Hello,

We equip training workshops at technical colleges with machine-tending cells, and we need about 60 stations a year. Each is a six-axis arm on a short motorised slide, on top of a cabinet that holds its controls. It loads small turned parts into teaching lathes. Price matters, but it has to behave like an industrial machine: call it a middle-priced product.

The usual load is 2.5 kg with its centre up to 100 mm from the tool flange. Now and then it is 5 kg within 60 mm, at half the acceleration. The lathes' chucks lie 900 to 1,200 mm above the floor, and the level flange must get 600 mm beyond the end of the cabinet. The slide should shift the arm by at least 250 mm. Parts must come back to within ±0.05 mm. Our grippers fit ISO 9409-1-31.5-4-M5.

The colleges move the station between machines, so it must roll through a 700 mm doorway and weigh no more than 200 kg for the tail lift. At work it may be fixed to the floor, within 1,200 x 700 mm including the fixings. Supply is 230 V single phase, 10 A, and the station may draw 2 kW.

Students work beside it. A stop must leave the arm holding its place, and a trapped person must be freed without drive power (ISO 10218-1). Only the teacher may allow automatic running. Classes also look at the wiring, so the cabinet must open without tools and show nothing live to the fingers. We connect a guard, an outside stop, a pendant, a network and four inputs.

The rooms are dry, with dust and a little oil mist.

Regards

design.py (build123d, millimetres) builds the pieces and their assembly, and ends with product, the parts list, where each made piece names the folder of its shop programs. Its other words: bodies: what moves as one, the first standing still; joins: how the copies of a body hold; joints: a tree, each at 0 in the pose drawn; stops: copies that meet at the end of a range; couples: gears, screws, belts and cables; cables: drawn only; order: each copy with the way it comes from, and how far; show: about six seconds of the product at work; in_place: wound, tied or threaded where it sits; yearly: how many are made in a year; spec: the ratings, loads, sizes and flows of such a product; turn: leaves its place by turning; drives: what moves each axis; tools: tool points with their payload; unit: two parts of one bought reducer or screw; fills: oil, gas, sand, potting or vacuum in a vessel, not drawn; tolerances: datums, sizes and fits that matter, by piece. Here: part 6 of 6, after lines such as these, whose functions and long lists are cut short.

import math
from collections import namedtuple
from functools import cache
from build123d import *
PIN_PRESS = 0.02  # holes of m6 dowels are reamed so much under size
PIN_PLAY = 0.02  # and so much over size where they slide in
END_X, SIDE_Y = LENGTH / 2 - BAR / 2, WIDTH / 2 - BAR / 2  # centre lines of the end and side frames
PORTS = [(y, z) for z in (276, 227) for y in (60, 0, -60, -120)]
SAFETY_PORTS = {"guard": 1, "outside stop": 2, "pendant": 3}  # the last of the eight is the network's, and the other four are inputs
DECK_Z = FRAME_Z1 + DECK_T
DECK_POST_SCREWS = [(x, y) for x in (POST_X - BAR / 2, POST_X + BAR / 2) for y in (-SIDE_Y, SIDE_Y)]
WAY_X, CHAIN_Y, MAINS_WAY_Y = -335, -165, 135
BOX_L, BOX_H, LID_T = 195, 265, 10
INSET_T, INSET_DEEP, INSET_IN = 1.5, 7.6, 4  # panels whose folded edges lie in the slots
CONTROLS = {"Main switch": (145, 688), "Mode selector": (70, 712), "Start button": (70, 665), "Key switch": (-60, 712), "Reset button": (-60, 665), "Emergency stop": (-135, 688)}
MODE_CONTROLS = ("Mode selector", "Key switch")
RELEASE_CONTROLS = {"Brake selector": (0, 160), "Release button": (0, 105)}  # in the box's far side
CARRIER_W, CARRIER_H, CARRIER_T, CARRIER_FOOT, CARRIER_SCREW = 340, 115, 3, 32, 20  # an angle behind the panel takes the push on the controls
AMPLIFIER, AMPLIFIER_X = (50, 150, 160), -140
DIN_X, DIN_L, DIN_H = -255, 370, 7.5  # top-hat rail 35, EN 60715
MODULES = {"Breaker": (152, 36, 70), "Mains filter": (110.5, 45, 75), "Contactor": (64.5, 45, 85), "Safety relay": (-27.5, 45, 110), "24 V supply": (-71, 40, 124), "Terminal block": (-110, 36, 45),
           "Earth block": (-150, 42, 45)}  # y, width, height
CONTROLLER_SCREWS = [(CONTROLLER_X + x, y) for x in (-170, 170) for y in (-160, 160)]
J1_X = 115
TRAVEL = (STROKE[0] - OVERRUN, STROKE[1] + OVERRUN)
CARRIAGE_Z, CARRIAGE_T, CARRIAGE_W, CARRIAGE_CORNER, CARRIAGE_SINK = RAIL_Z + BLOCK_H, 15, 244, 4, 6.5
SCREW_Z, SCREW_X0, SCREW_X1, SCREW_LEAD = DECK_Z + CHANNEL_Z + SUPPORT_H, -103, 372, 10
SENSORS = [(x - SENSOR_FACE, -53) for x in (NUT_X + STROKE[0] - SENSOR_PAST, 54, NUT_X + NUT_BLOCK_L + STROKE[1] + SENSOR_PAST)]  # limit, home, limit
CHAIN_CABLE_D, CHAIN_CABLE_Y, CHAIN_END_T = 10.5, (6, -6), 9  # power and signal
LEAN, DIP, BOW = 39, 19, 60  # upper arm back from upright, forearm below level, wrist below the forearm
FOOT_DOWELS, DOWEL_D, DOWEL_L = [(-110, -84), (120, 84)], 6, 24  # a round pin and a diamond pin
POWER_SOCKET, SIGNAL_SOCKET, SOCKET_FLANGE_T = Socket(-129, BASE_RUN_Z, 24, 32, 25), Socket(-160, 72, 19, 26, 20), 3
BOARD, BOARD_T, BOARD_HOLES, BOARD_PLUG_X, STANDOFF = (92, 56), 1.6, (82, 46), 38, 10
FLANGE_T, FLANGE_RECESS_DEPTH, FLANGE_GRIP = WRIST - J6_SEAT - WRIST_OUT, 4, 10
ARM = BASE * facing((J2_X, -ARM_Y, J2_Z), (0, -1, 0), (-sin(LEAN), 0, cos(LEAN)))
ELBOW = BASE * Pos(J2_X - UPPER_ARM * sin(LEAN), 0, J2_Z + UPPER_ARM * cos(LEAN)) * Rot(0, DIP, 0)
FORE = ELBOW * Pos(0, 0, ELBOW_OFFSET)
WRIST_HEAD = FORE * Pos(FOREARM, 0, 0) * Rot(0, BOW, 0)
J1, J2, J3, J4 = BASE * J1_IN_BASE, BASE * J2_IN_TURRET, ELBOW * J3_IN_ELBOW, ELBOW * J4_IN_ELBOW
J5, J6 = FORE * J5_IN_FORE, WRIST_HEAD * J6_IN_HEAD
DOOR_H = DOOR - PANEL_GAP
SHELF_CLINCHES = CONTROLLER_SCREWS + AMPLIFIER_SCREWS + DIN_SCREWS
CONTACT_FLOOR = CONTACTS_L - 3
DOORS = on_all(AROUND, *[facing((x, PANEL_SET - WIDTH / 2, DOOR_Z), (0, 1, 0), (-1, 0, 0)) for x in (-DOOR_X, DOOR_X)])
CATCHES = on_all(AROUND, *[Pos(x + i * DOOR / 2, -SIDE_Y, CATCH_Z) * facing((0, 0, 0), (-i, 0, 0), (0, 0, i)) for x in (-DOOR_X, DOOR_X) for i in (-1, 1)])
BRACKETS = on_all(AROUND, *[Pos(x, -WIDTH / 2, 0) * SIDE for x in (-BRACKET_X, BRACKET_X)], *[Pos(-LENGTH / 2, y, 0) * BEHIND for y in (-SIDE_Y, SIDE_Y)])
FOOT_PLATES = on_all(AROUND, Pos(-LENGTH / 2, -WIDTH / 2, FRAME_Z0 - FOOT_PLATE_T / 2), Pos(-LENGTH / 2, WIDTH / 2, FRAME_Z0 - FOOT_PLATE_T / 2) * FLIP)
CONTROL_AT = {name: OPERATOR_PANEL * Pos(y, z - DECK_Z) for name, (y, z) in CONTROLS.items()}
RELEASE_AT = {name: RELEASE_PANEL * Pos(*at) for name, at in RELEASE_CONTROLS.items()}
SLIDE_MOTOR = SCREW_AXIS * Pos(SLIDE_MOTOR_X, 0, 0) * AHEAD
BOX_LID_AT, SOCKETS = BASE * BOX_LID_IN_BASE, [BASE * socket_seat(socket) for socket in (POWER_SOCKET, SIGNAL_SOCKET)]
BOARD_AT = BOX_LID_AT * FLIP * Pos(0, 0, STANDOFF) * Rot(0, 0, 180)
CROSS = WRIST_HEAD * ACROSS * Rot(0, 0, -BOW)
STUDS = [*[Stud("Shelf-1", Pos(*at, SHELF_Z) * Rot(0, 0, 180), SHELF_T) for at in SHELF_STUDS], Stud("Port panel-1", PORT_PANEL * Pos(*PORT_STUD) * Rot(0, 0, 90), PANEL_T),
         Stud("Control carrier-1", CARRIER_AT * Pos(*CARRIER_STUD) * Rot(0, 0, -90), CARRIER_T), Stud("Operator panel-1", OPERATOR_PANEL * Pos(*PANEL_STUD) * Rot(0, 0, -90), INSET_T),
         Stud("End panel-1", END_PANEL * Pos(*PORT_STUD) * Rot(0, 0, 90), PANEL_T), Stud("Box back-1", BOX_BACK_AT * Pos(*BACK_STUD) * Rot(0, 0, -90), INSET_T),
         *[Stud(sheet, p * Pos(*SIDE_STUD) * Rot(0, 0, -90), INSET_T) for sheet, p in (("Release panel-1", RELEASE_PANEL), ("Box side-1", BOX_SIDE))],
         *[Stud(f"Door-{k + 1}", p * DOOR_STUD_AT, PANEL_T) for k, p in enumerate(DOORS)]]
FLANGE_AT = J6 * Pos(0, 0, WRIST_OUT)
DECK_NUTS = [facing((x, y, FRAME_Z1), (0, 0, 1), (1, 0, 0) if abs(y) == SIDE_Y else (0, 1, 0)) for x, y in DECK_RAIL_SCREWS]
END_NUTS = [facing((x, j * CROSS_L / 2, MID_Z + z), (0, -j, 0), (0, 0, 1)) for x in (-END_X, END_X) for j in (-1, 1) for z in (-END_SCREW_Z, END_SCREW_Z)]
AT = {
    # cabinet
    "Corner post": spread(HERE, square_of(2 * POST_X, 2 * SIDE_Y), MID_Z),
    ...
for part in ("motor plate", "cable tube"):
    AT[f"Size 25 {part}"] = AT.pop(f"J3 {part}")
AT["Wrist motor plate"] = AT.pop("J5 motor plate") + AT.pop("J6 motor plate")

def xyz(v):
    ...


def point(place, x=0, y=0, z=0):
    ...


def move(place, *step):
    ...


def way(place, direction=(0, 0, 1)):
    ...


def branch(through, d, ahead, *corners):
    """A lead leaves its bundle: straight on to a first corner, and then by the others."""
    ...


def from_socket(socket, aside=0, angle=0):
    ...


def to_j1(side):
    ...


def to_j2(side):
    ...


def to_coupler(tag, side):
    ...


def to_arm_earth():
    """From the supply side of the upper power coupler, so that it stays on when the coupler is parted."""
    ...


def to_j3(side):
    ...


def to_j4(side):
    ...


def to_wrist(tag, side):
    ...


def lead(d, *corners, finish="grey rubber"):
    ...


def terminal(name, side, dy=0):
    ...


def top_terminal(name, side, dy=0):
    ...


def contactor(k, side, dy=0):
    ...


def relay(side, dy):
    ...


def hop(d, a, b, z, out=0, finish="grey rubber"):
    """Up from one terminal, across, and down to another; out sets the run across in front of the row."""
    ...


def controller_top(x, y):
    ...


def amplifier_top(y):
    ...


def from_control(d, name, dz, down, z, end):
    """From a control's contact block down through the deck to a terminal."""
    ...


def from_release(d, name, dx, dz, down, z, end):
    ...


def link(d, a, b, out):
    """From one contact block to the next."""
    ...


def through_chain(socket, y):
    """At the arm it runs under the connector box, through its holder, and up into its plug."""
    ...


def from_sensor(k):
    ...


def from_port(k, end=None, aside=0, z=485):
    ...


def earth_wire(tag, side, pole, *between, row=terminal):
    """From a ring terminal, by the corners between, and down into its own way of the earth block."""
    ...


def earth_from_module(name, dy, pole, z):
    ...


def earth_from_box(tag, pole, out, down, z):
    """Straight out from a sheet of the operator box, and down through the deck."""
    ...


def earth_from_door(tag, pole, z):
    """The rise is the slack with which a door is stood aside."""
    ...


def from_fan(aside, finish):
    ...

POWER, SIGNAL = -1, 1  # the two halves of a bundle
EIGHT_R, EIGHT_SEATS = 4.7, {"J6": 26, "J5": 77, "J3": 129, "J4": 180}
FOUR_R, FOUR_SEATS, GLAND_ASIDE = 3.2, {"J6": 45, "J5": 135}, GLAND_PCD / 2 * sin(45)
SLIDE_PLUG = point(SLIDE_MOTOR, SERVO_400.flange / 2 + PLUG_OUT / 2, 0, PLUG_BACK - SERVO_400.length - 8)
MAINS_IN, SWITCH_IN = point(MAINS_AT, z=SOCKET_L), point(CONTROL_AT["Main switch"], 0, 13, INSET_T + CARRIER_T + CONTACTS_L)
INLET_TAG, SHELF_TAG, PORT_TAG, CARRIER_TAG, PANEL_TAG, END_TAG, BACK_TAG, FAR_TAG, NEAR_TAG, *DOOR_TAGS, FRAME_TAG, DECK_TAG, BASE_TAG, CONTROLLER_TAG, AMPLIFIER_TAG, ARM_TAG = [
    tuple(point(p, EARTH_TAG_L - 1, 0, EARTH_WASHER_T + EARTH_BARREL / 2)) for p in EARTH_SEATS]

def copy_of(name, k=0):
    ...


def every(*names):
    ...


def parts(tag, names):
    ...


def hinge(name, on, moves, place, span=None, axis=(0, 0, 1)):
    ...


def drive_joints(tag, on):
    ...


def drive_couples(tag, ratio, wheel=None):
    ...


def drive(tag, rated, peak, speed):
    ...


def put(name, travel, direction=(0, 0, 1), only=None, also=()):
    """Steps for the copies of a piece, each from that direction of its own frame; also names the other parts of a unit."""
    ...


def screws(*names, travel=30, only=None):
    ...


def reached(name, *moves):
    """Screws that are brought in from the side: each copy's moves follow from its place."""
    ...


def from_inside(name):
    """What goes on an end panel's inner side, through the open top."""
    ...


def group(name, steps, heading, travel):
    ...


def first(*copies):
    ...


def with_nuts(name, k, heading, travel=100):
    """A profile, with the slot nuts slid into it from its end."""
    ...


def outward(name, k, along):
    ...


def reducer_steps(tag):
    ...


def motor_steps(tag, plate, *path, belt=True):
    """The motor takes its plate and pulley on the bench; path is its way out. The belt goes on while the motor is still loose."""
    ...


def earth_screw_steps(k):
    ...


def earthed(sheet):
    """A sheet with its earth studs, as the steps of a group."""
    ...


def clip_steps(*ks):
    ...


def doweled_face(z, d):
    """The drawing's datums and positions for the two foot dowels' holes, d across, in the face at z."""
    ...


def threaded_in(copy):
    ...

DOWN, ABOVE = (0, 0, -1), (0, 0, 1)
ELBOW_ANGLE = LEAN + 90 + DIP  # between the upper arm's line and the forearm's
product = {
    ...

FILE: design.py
    # The arm's screws are of grade 12.9; they, the slide's and all set screws go in with medium thread locker
    # The castings are heat treated to T6. On them a hub's screws are drawn up to 7 kN (M5) or 4.3 kN (M4): about 200 MPa under the head, and a grip of 450 or 220 N m beside the dowel's.
    "joins": [
        *[[copy_of(a, k), copy_of(b, k), "weld"] for k in range(len(BRACKETS)) for a, b in (("Bracket toe", "Bracket upright"), ("Bracket rib", "Bracket upright"), ("Bracket rib", "Bracket toe"))],
        # A door has no hinge: its lip hangs in the lower rail's slot, two magnets hold its top, and it is tilted out by its handle.
        *[[copy_of("Door", k // 2), copy_of("Catch magnet", k), "magnet"] for k in range(len(CATCHES))],
        *[[copy_of("Handle", k), copy_of("Door", k), "snap"] for k in range(len(DOORS))],
        *[[module, "DIN rail-1", "snap"] for module in every(*MODULES)],
        *[[nut, "Shelf-1", "press"] for nut in every("Clinch nut")], *[[sleeve, "Deck-1", "press"] for sleeve in every("Deck sleeve")],
        *[[stud, s.sheet, "press"] for stud, s in zip(every("Earth stud"), STUDS)], ["Notch filler-1", "Deck-1", "glue"],
        ["Coupling-1", "Ball screw-1", "clamp"], ["Coupling-1", "Slide motor shaft-1", "clamp"],
        ["Floating support sleeve-1", "Ball screw-1", "press"],  # the bearing's inner ring: a push fit behind a circlip
        *[[dowel, "Carriage-1", "press"] for dowel in every("Foot dowel", "Foot diamond pin")],
        *[[f"J{k} dowel-1", f"{link}-1", "press"] for k, link in enumerate(("Turret", "Upper arm", "Upper arm", "J4 shaft", "Wrist head", "Tool flange"), 1)], ["Forearm dowel-1", "J4 shaft-1", "press"],
        # The pin of J1's stop bends in a crash, and is then replaced.
        ["J1 stop pin-1", "Turret-1", "press"], ["J1 stop sleeve-1", "J1 stop pin-1", "press"], ["J2 stop dowel-1", "Turret-1", "press"], *[[pad, "J2 stop-1", "glue"] for pad in every("J2 stop bumper")],
        *[[pair, "Coupler bracket-1", "snap"] for pair in every("Harness coupler", "Signal coupler")],
        ["J1 seal-1", "Base-1", "press"], ["J2 seal-1", "Turret-1", "press"], ["J3 seal-1", "Elbow-1", "press"], ["J4 seal-1", "J4 nose-1", "press"],
        ["J4 mark-1", "J4 nose-1", "press"], ["J4 bearing inner-1", "J4 shaft-1", "press"],
        ["Forearm plug-1", "Forearm-1", "snap"], ["Gland insert-1", "Forearm-1", "press"], ["J5 bearing inner-1", "Trunnion-1", "press"],
        *[[ring, "Trunnion-1", "press"] for ring in every("Cross bearing outer")],
        *[[ring, "Cross shaft-1", "press"] for ring in every("Cross bearing inner")],  # push fits between the collar and the gear's hub
    ],
    # Each axis has its whole range; the controller bars the poses in which the arm would meet its base or the operator box.
    "joints": [
        {"name": "Slide", "type": "slide", "on": "frame", "moves": "carriage", "at": [J1_X, 0, CARRIAGE_Z], "axis": [1, 0, 0], "range": list(TRAVEL)},
        hinge("screw", "frame", "screw", SLIDE_MOTOR),
        hinge("J1", "carriage", "turret", J1, (-170, 170)), *drive_joints("J1", "carriage"),
        hinge("J2", "turret", "upper arm", J2, (LEAN - 100, LEAN + 135), DOWN), *drive_joints("J2", "turret"),
        hinge("J3", "upper arm", "elbow", J3, (-119 - ELBOW_ANGLE, 166 - ELBOW_ANGLE), DOWN), *drive_joints("J3", "elbow"),
        hinge("J4", "elbow", "forearm", J4, (-190, 190)), *drive_joints("J4", "elbow"),
        hinge("J5", "forearm", "head", J5, (-120 - BOW, 120 - BOW)), *drive_joints("J5", "forearm"),
        hinge("J6", "head", "flange", J6, (-360, 360)), hinge("J6 input", "head", "J6 input", J6),
        hinge("cross shaft", "head", "cross shaft", CROSS), hinge("J6 rotor", "forearm", "J6 rotor", AT["J6 motor shaft"][0]),
    ],
    "stops": [{"joint": "Slide", "at": end, "between": ["Nut block-1", buffer]} for end, buffer in zip(TRAVEL, every("Buffer"))],
    "couples": [
        {"follows": "screw", "drive": "Slide", "ratio": -360 / SCREW_LEAD, "between": ["Ball screw-1", "Ball nut-1"], "unit": True},
        *drive_couples("J1", -100), *drive_couples("J2", 100), *drive_couples("J3", -100), *drive_couples("J4", -50), *drive_couples("J5", -80), *drive_couples("J6", -50, "cross shaft"),
        # Tilting J5 also rolls the mitre gears on each other, which the motor of J6 makes up for; the couples leave that share out
        {"follows": "cross shaft", "drive": "J6 input", "ratio": -1, "between": every("Mitre gear")},
    ],
    # The mitre pair runs in grease, which goes into the wrist head before the reducer of J6 closes it; the shaft seals of J1 to J4 are fitted with greased lips
    "fills": [{"in": "Wrist head-1", "of": "gear grease NLGI 2", "litres": 0.015}],
    # Each rating is the lower of the reducer's and the motor's through its gearing; the peaks of J1 and J2 are the controller's limits.
    # J1's output bearing may carry 580 N m: J2's peak with the arm's weight puts 305 on it, and the slide's ramp of 5 m/s2 another 85.
    "drives": [drive("Slide", 700, 2100, 500), drive("J1", 92, 157, 250), drive("J2", 137, 235, 250), drive("J3", 48, 145, 250), drive("J4", 16, 34, 375), drive("J5", 7.8, 23, 375),
               {**drive("J6", 5.2, 15, 600), "with": "J5"}],
    # Load diagram: 2.5 kg rated, with its centre up to 100 from the flange; 5 kg at most, within 60 of it and at half the acceleration.
    "tools": [{"on": "Tool flange-1", "at": xyz(point(FLANGE_AT, z=FLANGE_T)), "payload_kg": 5}],
    # Mains, 230 V 10 A: inlet, main switch, breaker with residual current trip, filter, then two poles of both contactors in series to the controller's six amplifiers and the slide's.
    # Earth: from the inlet to its own stud on the galvanised shelf, and from a second stud there by a wire to the earth block. The block has a wire of 1.5 mm2 to the earth screws of controller and slide amplifier,
    # to the earth terminals of filter and 24 V supply, to a stud on every coated sheet and door, and to a screw in the frame and one in the deck; the toothed slot nuts bond the other profiles.
    # The power cable's earth core runs from the controller to a screw in the base, and each motor's lead has an earth core. The coat is masked round each stud and screw.
    # The upper arm carries no motor: a wire of 0.75 mm2 joins its own earth screw to the earth cores of J3 and J4 at their coupler
    # 24 V 10 A: from the supply behind the filter, by the terminal block to the logic of controller and slide amplifier, the safety relay, the fan, the pendant and the brake release.
    # The block's fuses: 4 A for the controller's logic, 4 A for the brake supply, 2 A for slide amplifier, safety relay and fan, and 2 A for pendant and brake release. Its other two poles are 0 V.
    # Brake supply, 24 V 2.8 A: from the terminal block through the third pole of both contactors in series, to the brake outputs of controller and slide amplifier.
    # Brake release, 24 V 0.4 A: from the terminal block, ahead of the contactors, through the release button and the brake selector to one of seven release inputs, each of which feeds its brake's coil through a diode.
    # It frees one axis, only while the button is held, with the drives dead and the stop still latched (ISO 10218-1, movement without drive power).
    # Motors J1 to J6 (8.5, 13, 4.5, 3.3, 3.3, 3.3 A peak): controller's amplifiers 1 to 6, by the power cable in the chain (7 x 1 and 12 x 0.34 mm2) to the base's power socket, and on by a power lead each.
    # J1, J2 and earth take the socket's poles of 16 A, and J3 to J6 those of 8 A. The leads of J3 to J6 part at the couplers in the upper arm, so that they can be drawn back to change a belt.
    # Their brakes (24 V 0.4 A each) and encoders (5 V): controller's brake outputs and encoder inputs, by the signal cable in the chain to the signal socket, and on by a signal lead each.
    # Both cables in the chain are screened high-flex chain cables with a TPE jacket, rated for a moving bend radius of 5 diameters; they lie slack in the chain
    # Encoder back-up, 3.6 V: the two cells on the battery board, through its diodes and 100 ohms to the signal socket.
    # Slide motor (8.5 A peak), its brake and encoder: slide amplifier, by one hybrid cable; the amplifier hangs on the controller's bus.
    # Limit and home sensors, start button and four ports: controller's 24 V inputs, a lead each. Network port: controller's Ethernet, by a screened lead.
    # Pendant port, three leads: data to the controller's pendant port, 24 V 0.5 A from the terminal block, and stop and enabling switch to the safety relay.
    # Mode: the selector's four poles, each in series with one of the key switch, close for automatic; two go to the safety relay and two to the controller's mode input. With the key drawn both see manual.
    # In manual the controller holds the flange, slide included, to a safely limited 250 mm/s and ignores the start button, and the relay gives torque only on the enabling switch.
    # Safety relay's inputs, two channels each: emergency stop, mode, and three ports for the guard, an outside stop, and the pendant's stop and enabling switch; also reset and both mirror contacts.
    # Its outputs hold both contactors' coils and the safe torque off inputs of controller and slide amplifier. When they drop, the torque is off at once, the mains is cut, and all seven brakes lose their supply and close.
    # Each control's lead has all its cores and ends on its contact block. The user's air lines and tool signals are left out
    "cables": [
        # harness
        *[to_motor(side) for to_motor in (to_j1, to_j2, to_j3, to_j4) for side in (POWER, SIGNAL)],
        *[to_wrist(tag, side) for tag in FOUR_SEATS for side in (POWER, SIGNAL)], *[to_coupler(tag, side) for tag in EIGHT_SEATS for side in (POWER, SIGNAL)],
        {"d": 2, "finish": "red rubber", "through": branch(from_socket(SIGNAL_SOCKET, 7.5, -165), 2, 17.6, point(BOARD_AT, BOARD_PLUG_X, 0, 13.5), point(BOARD_AT, BOARD_PLUG_X, 0, BOARD_T))},
        *[through_chain(socket, y) for socket, y in zip(SOCKETS, CHAIN_CABLE_Y)],
        # slide
        lead(7, tuple(SLIDE_PLUG), (WAY_X, SLIDE_PLUG.Y, SCREW_Z), (WAY_X, 14, DECK_Z + 12), (WAY_X, 14, 420), (*amplifier_top(14)[:2], 420), amplifier_top(14), finish="black rubber"),
        *[from_sensor(k) for k in range(len(SENSORS))], hop(5, amplifier_top(50), controller_top(20, 50), 335),
        # mains
        lead(8, tuple(MAINS_IN), (WAY_X + 10, MAINS_IN.Y, MAINS_IN.Z), (WAY_X + 10, SWITCH_IN.Y - 5, DECK_Z - 40), (WAY_X + 10, SWITCH_IN.Y, SWITCH_IN.Z), tuple(SWITCH_IN)),
        from_control(8, "Main switch", -13, (WAY_X - 8, CONTROLS["Main switch"][0]), 290, terminal("Breaker", -1, 8)),
        hop(6, terminal("Breaker", 1), terminal("Mains filter", 1), 235), hop(6, terminal("Mains filter", -1), contactor(0, -1), 245), hop(6, contactor(0, 1), contactor(1, 1), 245),
        hop(6, contactor(1, -1), controller_top(20, -60), 350), hop(6, contactor(1, -1, 12), amplifier_top(-10), 340), hop(5, terminal("Mains filter", -1, 12), terminal("24 V supply", -1), 365),
        # earth
        lead(3, (MAINS_IN.X, MAINS_IN.Y, MAINS_IN.Z - 10), (WAY_X - 20, MAINS_IN.Y, MAINS_IN.Z - 10), (WAY_X - 20, INLET_TAG[1], MAINS_IN.Z - 10), (WAY_X - 20, *INLET_TAG[1:]), INLET_TAG,
             finish="green rubber"),
        earth_wire(SHELF_TAG, 1, -3, (DIN_X + 52, *SHELF_TAG[1:]), (DIN_X + 52, SHELF_TAG[1], 215), row=top_terminal),
        earth_wire(CONTROLLER_TAG, 1, 2, (AMPLIFIER_X, *CONTROLLER_TAG[1:]), row=top_terminal), earth_wire(AMPLIFIER_TAG, 1, 3, (DIN_X + 65, *AMPLIFIER_TAG[1:]), row=top_terminal),
        earth_from_module("Mains filter", 0, 2, 304), earth_from_module("24 V supply", -12, 3, 288),
        earth_wire(PORT_TAG, -1, -2, (WAY_X - 35, *PORT_TAG[1:]), (WAY_X - 35, -162, PORT_TAG[2])),
        earth_from_box(CARRIER_TAG, 0, (WAY_X - 12, CARRIER_TAG[1]), (WAY_X - 12, 6), 286), earth_from_box(PANEL_TAG, 2, (WAY_X + 12, PANEL_TAG[1]), (WAY_X + 12, 6), 266),
        earth_from_box(BACK_TAG, 3, (WAY_X + 4, BACK_TAG[1]), (WAY_X + 4, -2), 276), earth_from_box(FAR_TAG, -1, (FAR_TAG[0] - 10, MAINS_WAY_Y - 3), (WAY_X - 17, MAINS_WAY_Y - 3), 260),
        earth_from_box(NEAR_TAG, -3, (NEAR_TAG[0] - 8, CHAIN_Y - 7), (WAY_X - 15, CHAIN_Y - 7), 230), earth_wire(DECK_TAG, -1, 1, (WAY_X - 4, -6, DECK_Z + 14), (WAY_X - 4, -6, 270)),
        earth_wire(FRAME_TAG, 1, -3, (FRAME_TAG[0], -182, 290), (DIN_X, -182, 290)), earth_wire(END_TAG, 1, -2, (END_X - 40, *END_TAG[1:]), (END_X - 70, -190, END_TAG[2]), (DIN_X + 80, -190, END_TAG[2])),
        *[earth_from_door(tag, pole, z) for tag, pole, z in zip(DOOR_TAGS, (-1, 0, 1, 2), (235, 245, 375, 382))],
        {"d": 3, "finish": "green rubber", "through": branch(from_socket(POWER_SOCKET, 10.3, -90), 3, 42, Vector(BASE_TAG) + Vector(0, 15, 0), BASE_TAG)}, to_arm_earth(),
        # 24 V for logic and fan
        hop(4, terminal("24 V supply", 1), terminal("Terminal block", 1, 10), 265), hop(4, terminal("Terminal block", 1, -10), controller_top(20, -90), 330), hop(4, terminal("Terminal block", 1), amplifier_top(-50), 335),
        hop(4, terminal("Terminal block", -1, 10), relay(-1, -19), 280), from_fan(0, "red rubber"), from_fan(-5, "black rubber"),
        # brake supply, through both contactors
        hop(3, terminal("Terminal block", -1, -12), contactor(0, -1, 14), 295, 22), hop(3, contactor(0, 1, -10), contactor(1, 1, 8), 230),
        hop(3, contactor(1, -1, -10), controller_top(20, -110), 322), hop(3, contactor(1, -1, -17), amplifier_top(-30), 328),
        # brake release
        from_release(3, "Release button", 7, -13, (WAY_X - 9, MAINS_WAY_Y - 4), 410, top_terminal("Terminal block", 1, 6)),
        link(3, RELEASE_AT["Release button"] * Pos(-7, 13, INSET_T + CONTACT_FLOOR), RELEASE_AT["Brake selector"] * Pos(-7, -13, INSET_T + CONTACT_FLOOR), 14),
        from_release(5, "Brake selector", -7, 13, (WAY_X + 1, MAINS_WAY_Y - 9), 365, controller_top(50, 80)), from_release(3, "Brake selector", 7, 13, (WAY_X + 12, MAINS_WAY_Y - 9), 372, amplifier_top(32)),
        # safety relay: contactors' coils, their mirror contacts, and safe torque off
        hop(3, relay(1, 18), contactor(0, 1, 17), 275), hop(3, relay(1, 11), contactor(1, 1, 17), 268), hop(3, contactor(0, 1, 9), relay(1, 4), 282), hop(3, contactor(1, 1, -15), relay(1, -3), 258),
        hop(4, relay(1, -10), controller_top(20, 20), 358), hop(4, relay(1, -17), amplifier_top(-66), 345),
        # safety relay: inputs
        from_control(5, "Emergency stop", 13, (WAY_X - 4, CHAIN_Y + 16), 320, relay(-1, -13)), from_control(4, "Reset button", 13, (WAY_X - 14, -12), 310, relay(-1, 13)),
        from_control(4, "Mode selector", 13, (WAY_X + 4, MAINS_WAY_Y - 18), 400, relay(-1, 19)),
        from_port(SAFETY_PORTS["guard"], relay(-1, 7)), from_port(SAFETY_PORTS["outside stop"], relay(-1, 0.5)), from_port(SAFETY_PORTS["pendant"], relay(-1, -6), 6),
        # controller's inputs
        link(5, *[CONTROL_AT[name] * Pos(j * 7, -13, INSET_T + CARRIER_T + CONTACT_FLOOR) for name, j in zip(MODE_CONTROLS, (-1, 1))], 20),
        from_port(SAFETY_PORTS["pendant"], controller_top(110, -100), 0, 505), from_port(SAFETY_PORTS["pendant"], top_terminal("Terminal block", 1, -9), -6, 465),
        from_control(4, "Mode selector", -13, (WAY_X + 14, -8), 408, controller_top(50, 0)), from_control(4, "Start button", 13, (WAY_X - 8, MAINS_WAY_Y - 18), 390, controller_top(50, 110)),
        *[from_port(k) for k in range(len(PORTS)) if k not in SAFETY_PORTS.values()],
    ],

    "order": [
        # frame
        *[step for name, along in (("Corner post", "y"), ("Long rail", "y"), ("Cross rail", "x"), ("Middle post", "y")) for k in range(len(AT[name])) for step in with_nuts(name, k, outward(name, k, along))],
        *put("Corner bracket", 40, (0.707, 0.707, 0)), *reached("Corner screw", lambda p: move(p, 0, 0, 36), lambda p: move(p, 0, 60, 0)),
        *put("Catch", 20, also=("Catch magnet",)), *screws("Catch screw"),
        *put("Foot plate", 30, DOWN, (0, 2)), *put("Foot plate", 30, ABOVE, (1, 3)), *screws("Foot plate screw", "Foot plate rail screw"),
        *put("Castor fork", 30, DOWN, also=("Castor wheel",)), *screws("Castor screw", travel=14),
        *[step for k in range(len(FOOT_PLATES)) for step in group(f"foot {k + 1}", first(copy_of("Levelling foot", k)) + put("Foot lock nut", 45, only=(k,)), DOWN, 40)],
        *[step for k, p in enumerate(BRACKETS) for step in group(f"floor bracket {k + 1}", first(copy_of("Bracket upright", k)) + [
            {"put": [copy_of(name, k)], "from": way(p), "travel": 30} for name in ("Bracket toe", "Bracket rib")], way(p), 30)],
        *screws("Bracket screw"),
        # controls
        *group("shelf", earthed("Shelf-1") + put("Clinch nut", 10) + put("Slide amplifier", 50) + put("DIN rail", 50) + screws("Unit screw", only=range(len(CONTROLLER_SCREWS), len(SHELF_CLINCHES)))
               + [step for name in MODULES for step in put(name, 50)], ABOVE, 480),
        *put("Shim", 30, (-1, 0, 0), range(len(END_NUTS), len(AT["Shim"]))), *screws("Shelf screw", travel=14), *earth_screw_steps(0),
        *put("Controller", 480), *screws("Unit screw", travel=480, only=range(len(CONTROLLER_SCREWS))), *earth_screw_steps(3), *earth_screw_steps(4),
        *group("port panel", earthed("Port panel-1") + put("Fan filter", 20) + put("Fan", 20) + put("Fan guard", 20) + screws("Fan screw", travel=45) + screws("Fan nut", "Flange socket", "Port screw"), (-1, 0, 0), 60),
        *group("end panel", earthed("End panel-1"), (1, 0, 0), 60), *put("Shim", 18, (-1, 0, 0), range(len(END_NUTS))), *from_inside("End panel screw"),
        *put("Port socket", 30, DOWN), *put("Mains socket", 30, DOWN), *from_inside("Port nut"), *from_inside("Mains nut"),
        *group("deck", first("Deck-1") + put("Deck sleeve", 30, DOWN) + put("Box post", 30) + screws("Deck post screw", only=range(len(DECK_POST_SCREWS), len(AT["Deck post screw"])))
               + with_nuts("Box rail", 0, (0, -1, 0)) + with_nuts("Box rail", 1, (0, 1, 0)) + screws("Deck rail screw", only=range(len(DECK_NUTS), len(AT["Deck rail screw"]))), ABOVE, 40),
        *screws("Deck post screw", only=range(len(DECK_POST_SCREWS))), *screws("Deck rail screw", only=range(len(DECK_NUTS))), *earth_screw_steps(1), *put("Notch filler", 30),
        # slide
        *group("slide", first("Bed-1") + put("Guide rail", 30) + screws("Rail screw") + put("Guide block", 400, (1, 0, 0))
               + group("ball screw", first("Ball screw-1", "Ball nut-1") + put("Nut block", 300) + screws("Nut screw") + put("Fixed support", 70, DOWN, also=("Fixed support sleeve",)) + put("Lock nut", 40, DOWN)
                       + put("Floating support", 30, also=("Floating support sleeve",)) + put("Coupling", 30, DOWN), ABOVE, 60)
               + screws("Support screw", travel=50) + put("Motor mount", 30, DOWN) + screws("Mount screw") + put("Slide motor", 50, DOWN, also=("Slide motor shaft",)) + screws("Slide motor screw", travel=18)
               + put("Stop block", 30) + screws("Stop block screw", "Buffer") + put("Sensor", 20) + screws("Sensor screw"), ABOVE, 300),
        *screws("Bed screw", travel=50), *put("Carriage", 40), *screws("Carriage screw", "Foot dowel", "Foot diamond pin"),
        *put("Chain bracket", 60, (0, -1, 0)), *screws("Chain bracket screw"),
        {"put": every("Chain run", "Chain bend"), "in_place": "threaded"},  # one chain, laid in link by link
        *screws("Chain deck screw", "Chain end screw", travel=14),
        # base and turret
        *group("base", first("Base-1") + reducer_steps("J1") + screws("J1 flange screw") + put("J1 seal", 20) + motor_steps("J1", "J1 motor plate-1", Vector(0, 0, -200))
               + screws("Power socket", "Signal socket", "Socket screw") + clip_steps(5, 6) + earth_screw_steps(2)
               + [{"put": ["Harness clip-1"], "path": [[0, 0, -16], [40, 0, 0], [0, 0, -70]]}] + screws("Clip screw", travel=16, only=(0,)) + put("J1 cable tube", 110), ABOVE, 40),
        *screws("Foot bolt"), *put("Power plug", 40), *put("Signal plug", 40),
        *group("turret", first("Turret-1") + screws("J1 dowel", "J1 stop pin", "J1 stop sleeve", "J2 stop dowel"), ABOVE, 40),
        *screws("J1 output screw", travel=24), *clip_steps(1), *reducer_steps("J2"), *screws("J2 flange screw"), *put("J2 seal", 20), *put("J2 stop", 20), *screws("J2 stop screw"), *put("J2 stop bumper", 8),
        *motor_steps("J2", "J2 motor plate-1", Vector(0, 32, 0), Vector(0, 0, 160)), *put("J2 cable tube", 110),
        # upper arm and elbow; the screws of J4 are drawn up crosswise once its bearing has centred nose and shaft, while the joint is turned
        *group("upper arm", first("Upper arm-1") + screws("J2 dowel", "J3 dowel"), way(ARM), 40), *screws("J2 output screw"), *clip_steps(2, 3), *earth_screw_steps(5),
        *group("couplers", first("Coupler bracket-1") + put("Harness coupler", 30, DOWN) + put("Signal coupler", 30, DOWN), way(ARM), 60), *screws("Coupler bracket screw"),
        *group("elbow", first("Elbow-1") + reducer_steps("J3") + screws("J3 flange screw") + put("J3 seal", 20) + put("Size 25 cable tube", 90)
               + reducer_steps("J4") + put("J4 cable tube", 90) + group("J4 nose", first("J4 nose-1") + put("J4 mark", 20), way(J4), 90)
               + group("J4 shaft", first("J4 shaft-1") + put("J4 bearing inner", 60, DOWN, also=("J4 bearing outer",)) + screws("J4 dowel", "Forearm dowel"), way(J4), 70)
               + screws("J4 flange screw") + screws("J4 output screw", travel=70) + put("J4 seal", 30)
               + clip_steps(4) + motor_steps("J4", "J4 motor plate-1", move(ELBOW, -50, 0, 0), move(ELBOW, 0, 0, -20), move(ELBOW, -200, 0, 0))
               + motor_steps("J3", "Size 25 motor plate-1", move(ELBOW, 0, 30, 0), move(ELBOW, -150, 0, 0)), (0, 1, 0), 40),
        *screws("J3 output screw"),
        # forearm and wrist; the flange screws of J5 are drawn up last, once the bearing in the other cheek has centred the head
        *put("Forearm", 30, (1, 0, 0)), *screws("Forearm screw"), *put("Gland insert", 30), *put("Gland plate", 30), *screws("Gland screw"), *put("Forearm plug", 20),
        *motor_steps("J5", "Wrist motor plate-1", move(FORE, 0, -120, 0), belt=False), *motor_steps("J6", "Wrist motor plate-2", move(FORE, 0, 120, 0), belt=False),
        *group("wrist head", first("Wrist head-1") + screws("J5 dowel"), way(WRIST_HEAD, (1, 0, 0)), 100),
        {"put": parts("J5", "reducer housing, reducer output, reducer input"), "from": way(J5, DOWN), "travel": 40},
        *screws("J5 output screw", travel=80),
        *group("trunnion", first("Trunnion-1") + put("J5 bearing inner", 30, also=("J5 bearing outer",))
               + group("cross shaft", first("Cross shaft-1") + put("Cross bearing inner", 40, DOWN, (1,), ("Cross bearing outer",)), way(CROSS), 50)
               + put("Cross bearing inner", 25, DOWN, (0,), ("Cross bearing outer",))  # a sleeve presses on both its rings, with the shaft's end on the anvil
               + put("Mitre gear", 20, DOWN, (0,)) + screws("Mitre set screw", only=(0,)), way(CROSS), 60),
        *screws("Trunnion set screw", "J5 flange screw"), *put("Bearing retainer", 30), *screws("Retainer screw"),
        *group("J6 reducer", first(*parts("J6", "reducer housing, reducer output, reducer input")) + put("Mitre spacer", 30, DOWN) + put("Mitre gear", 20, DOWN, (1,)) + screws("Mitre set screw", only=(1,)), way(J6), 50),
        *put("Wrist cap", 50), *screws("J6 flange screw", travel=50), *group("tool flange", first("Tool flange-1") + screws("J6 dowel"), way(J6), 30), *screws("J6 output screw"),
        # each wrist belt goes on together with its second pulley
        *[step for tag in ("J5", "J6") for step in put(f"{tag} input pulley", 20) + screws(f"{tag} input set screw", travel=16) + threaded_in(f"{tag} belt-1")],
        # covers, operator box and doors
        *put("Forearm cover", 30), *screws("Forearm cover screw"), *put("Arm cover", 30), *screws("Arm cover screw", travel=56),
        *put("Elbow cover", 60, (-1, 0, 0)), *screws("Elbow cover screw"), *put("Motor cover", 40, DOWN), *screws("Motor cover screw"), *put("Turret cover", 140, (-1, 0, 0)), *screws("Turret cover screw", "Turret stay screw"),
        *group("connector lid", first("Connector lid-1") + put("Standoff", 10) + screws("Board screw", only=range(4, 8)) + put("Battery board", 10) + screws("Board screw", only=range(4)), (-1, 0, 0), 40),
        *screws("Connector lid screw"), *put("Service lid", 20), *screws("Service lid screw"),
        *group("operator panel", earthed("Operator panel-1") + group("carrier", earthed("Control carrier-1"), (1, 0, 0), 30)
               + [step for name in CONTROLS for step in put(name, 30, DOWN, also=(f"{name} head",))] + put("Contact block", 30, only=range(3)) + put("Stop contact block", 30) + put("Mode contact block", 30), ABOVE, BOX_H),
        *screws("Carrier screw"),
        *[step for sheet in every("Box back", "Box side") for step in group(f"{sheet} with stud", earthed(sheet), ABOVE, BOX_H)],
        *group("release panel", earthed("Release panel-1") + [step for name in RELEASE_CONTROLS for step in put(name, 30, DOWN, also=(f"{name} head",))]
               + put("Contact block", 30, only=(3,)) + put("Brake selector block", 30), ABOVE, BOX_H),
        *group("lid", first("Box lid-1") + [step for name, ks in (("Box rail", (2, 3)), ("Box cross rail", (0, 1))) for k in ks for step in with_nuts(name, k, DOWN)] + screws("Lid rail screw"), ABOVE, 60),
        *screws("Lid post screw"),
        *[step for k, p in enumerate(DOORS) for step in (
            {"group": f"door {k + 1}", "steps": earthed(copy_of("Door", k)) + put("Handle", 25, DOWN, (k,))},
            {"put": [f"@door {k + 1}"], "turn": {"at": xyz(point(p, y=-DOOR_H / 2)), "axis": way(p, (-1, 0, 0)), "angle": 12}, "path": [[0, 0, 20], xyz(move(p, 0, 0, -80))]})],
    ],
    "tolerances": {"Base": doweled_face(0, DOWEL_D + PIN_PLAY), "Carriage": doweled_face(CARRIAGE_T, DOWEL_D - PIN_PRESS)},
    "show": [
        {"move": {"Slide": 150, "J1": -60, "J2": 55, "J3": -30, "J5": 5}, "seconds": 1.3},
        {"move": {"J2": 85, "J3": -45, "J5": -28, "J6": 90}, "seconds": 0.7},
        {"move": {"J2": 45, "J3": -45, "J5": 12}, "seconds": 0.6},
        {"move": {"Slide": -100, "J1": 70, "J2": 65, "J3": -65, "J4": 90, "J5": -120, "J6": -180}, "seconds": 1.8},
        {"move": {"Slide": 0, "J1": 0, "J2": 0, "J3": 0, "J4": 0, "J5": 0, "J6": 0}, "seconds": 1.6},
    ],
    "spec": {
        "grams": 36000 + 120000,
        "volts": 230, "watts": 2000,
        "mates": [["Tool flange-1", "PCD 31.5"]],
    },
}
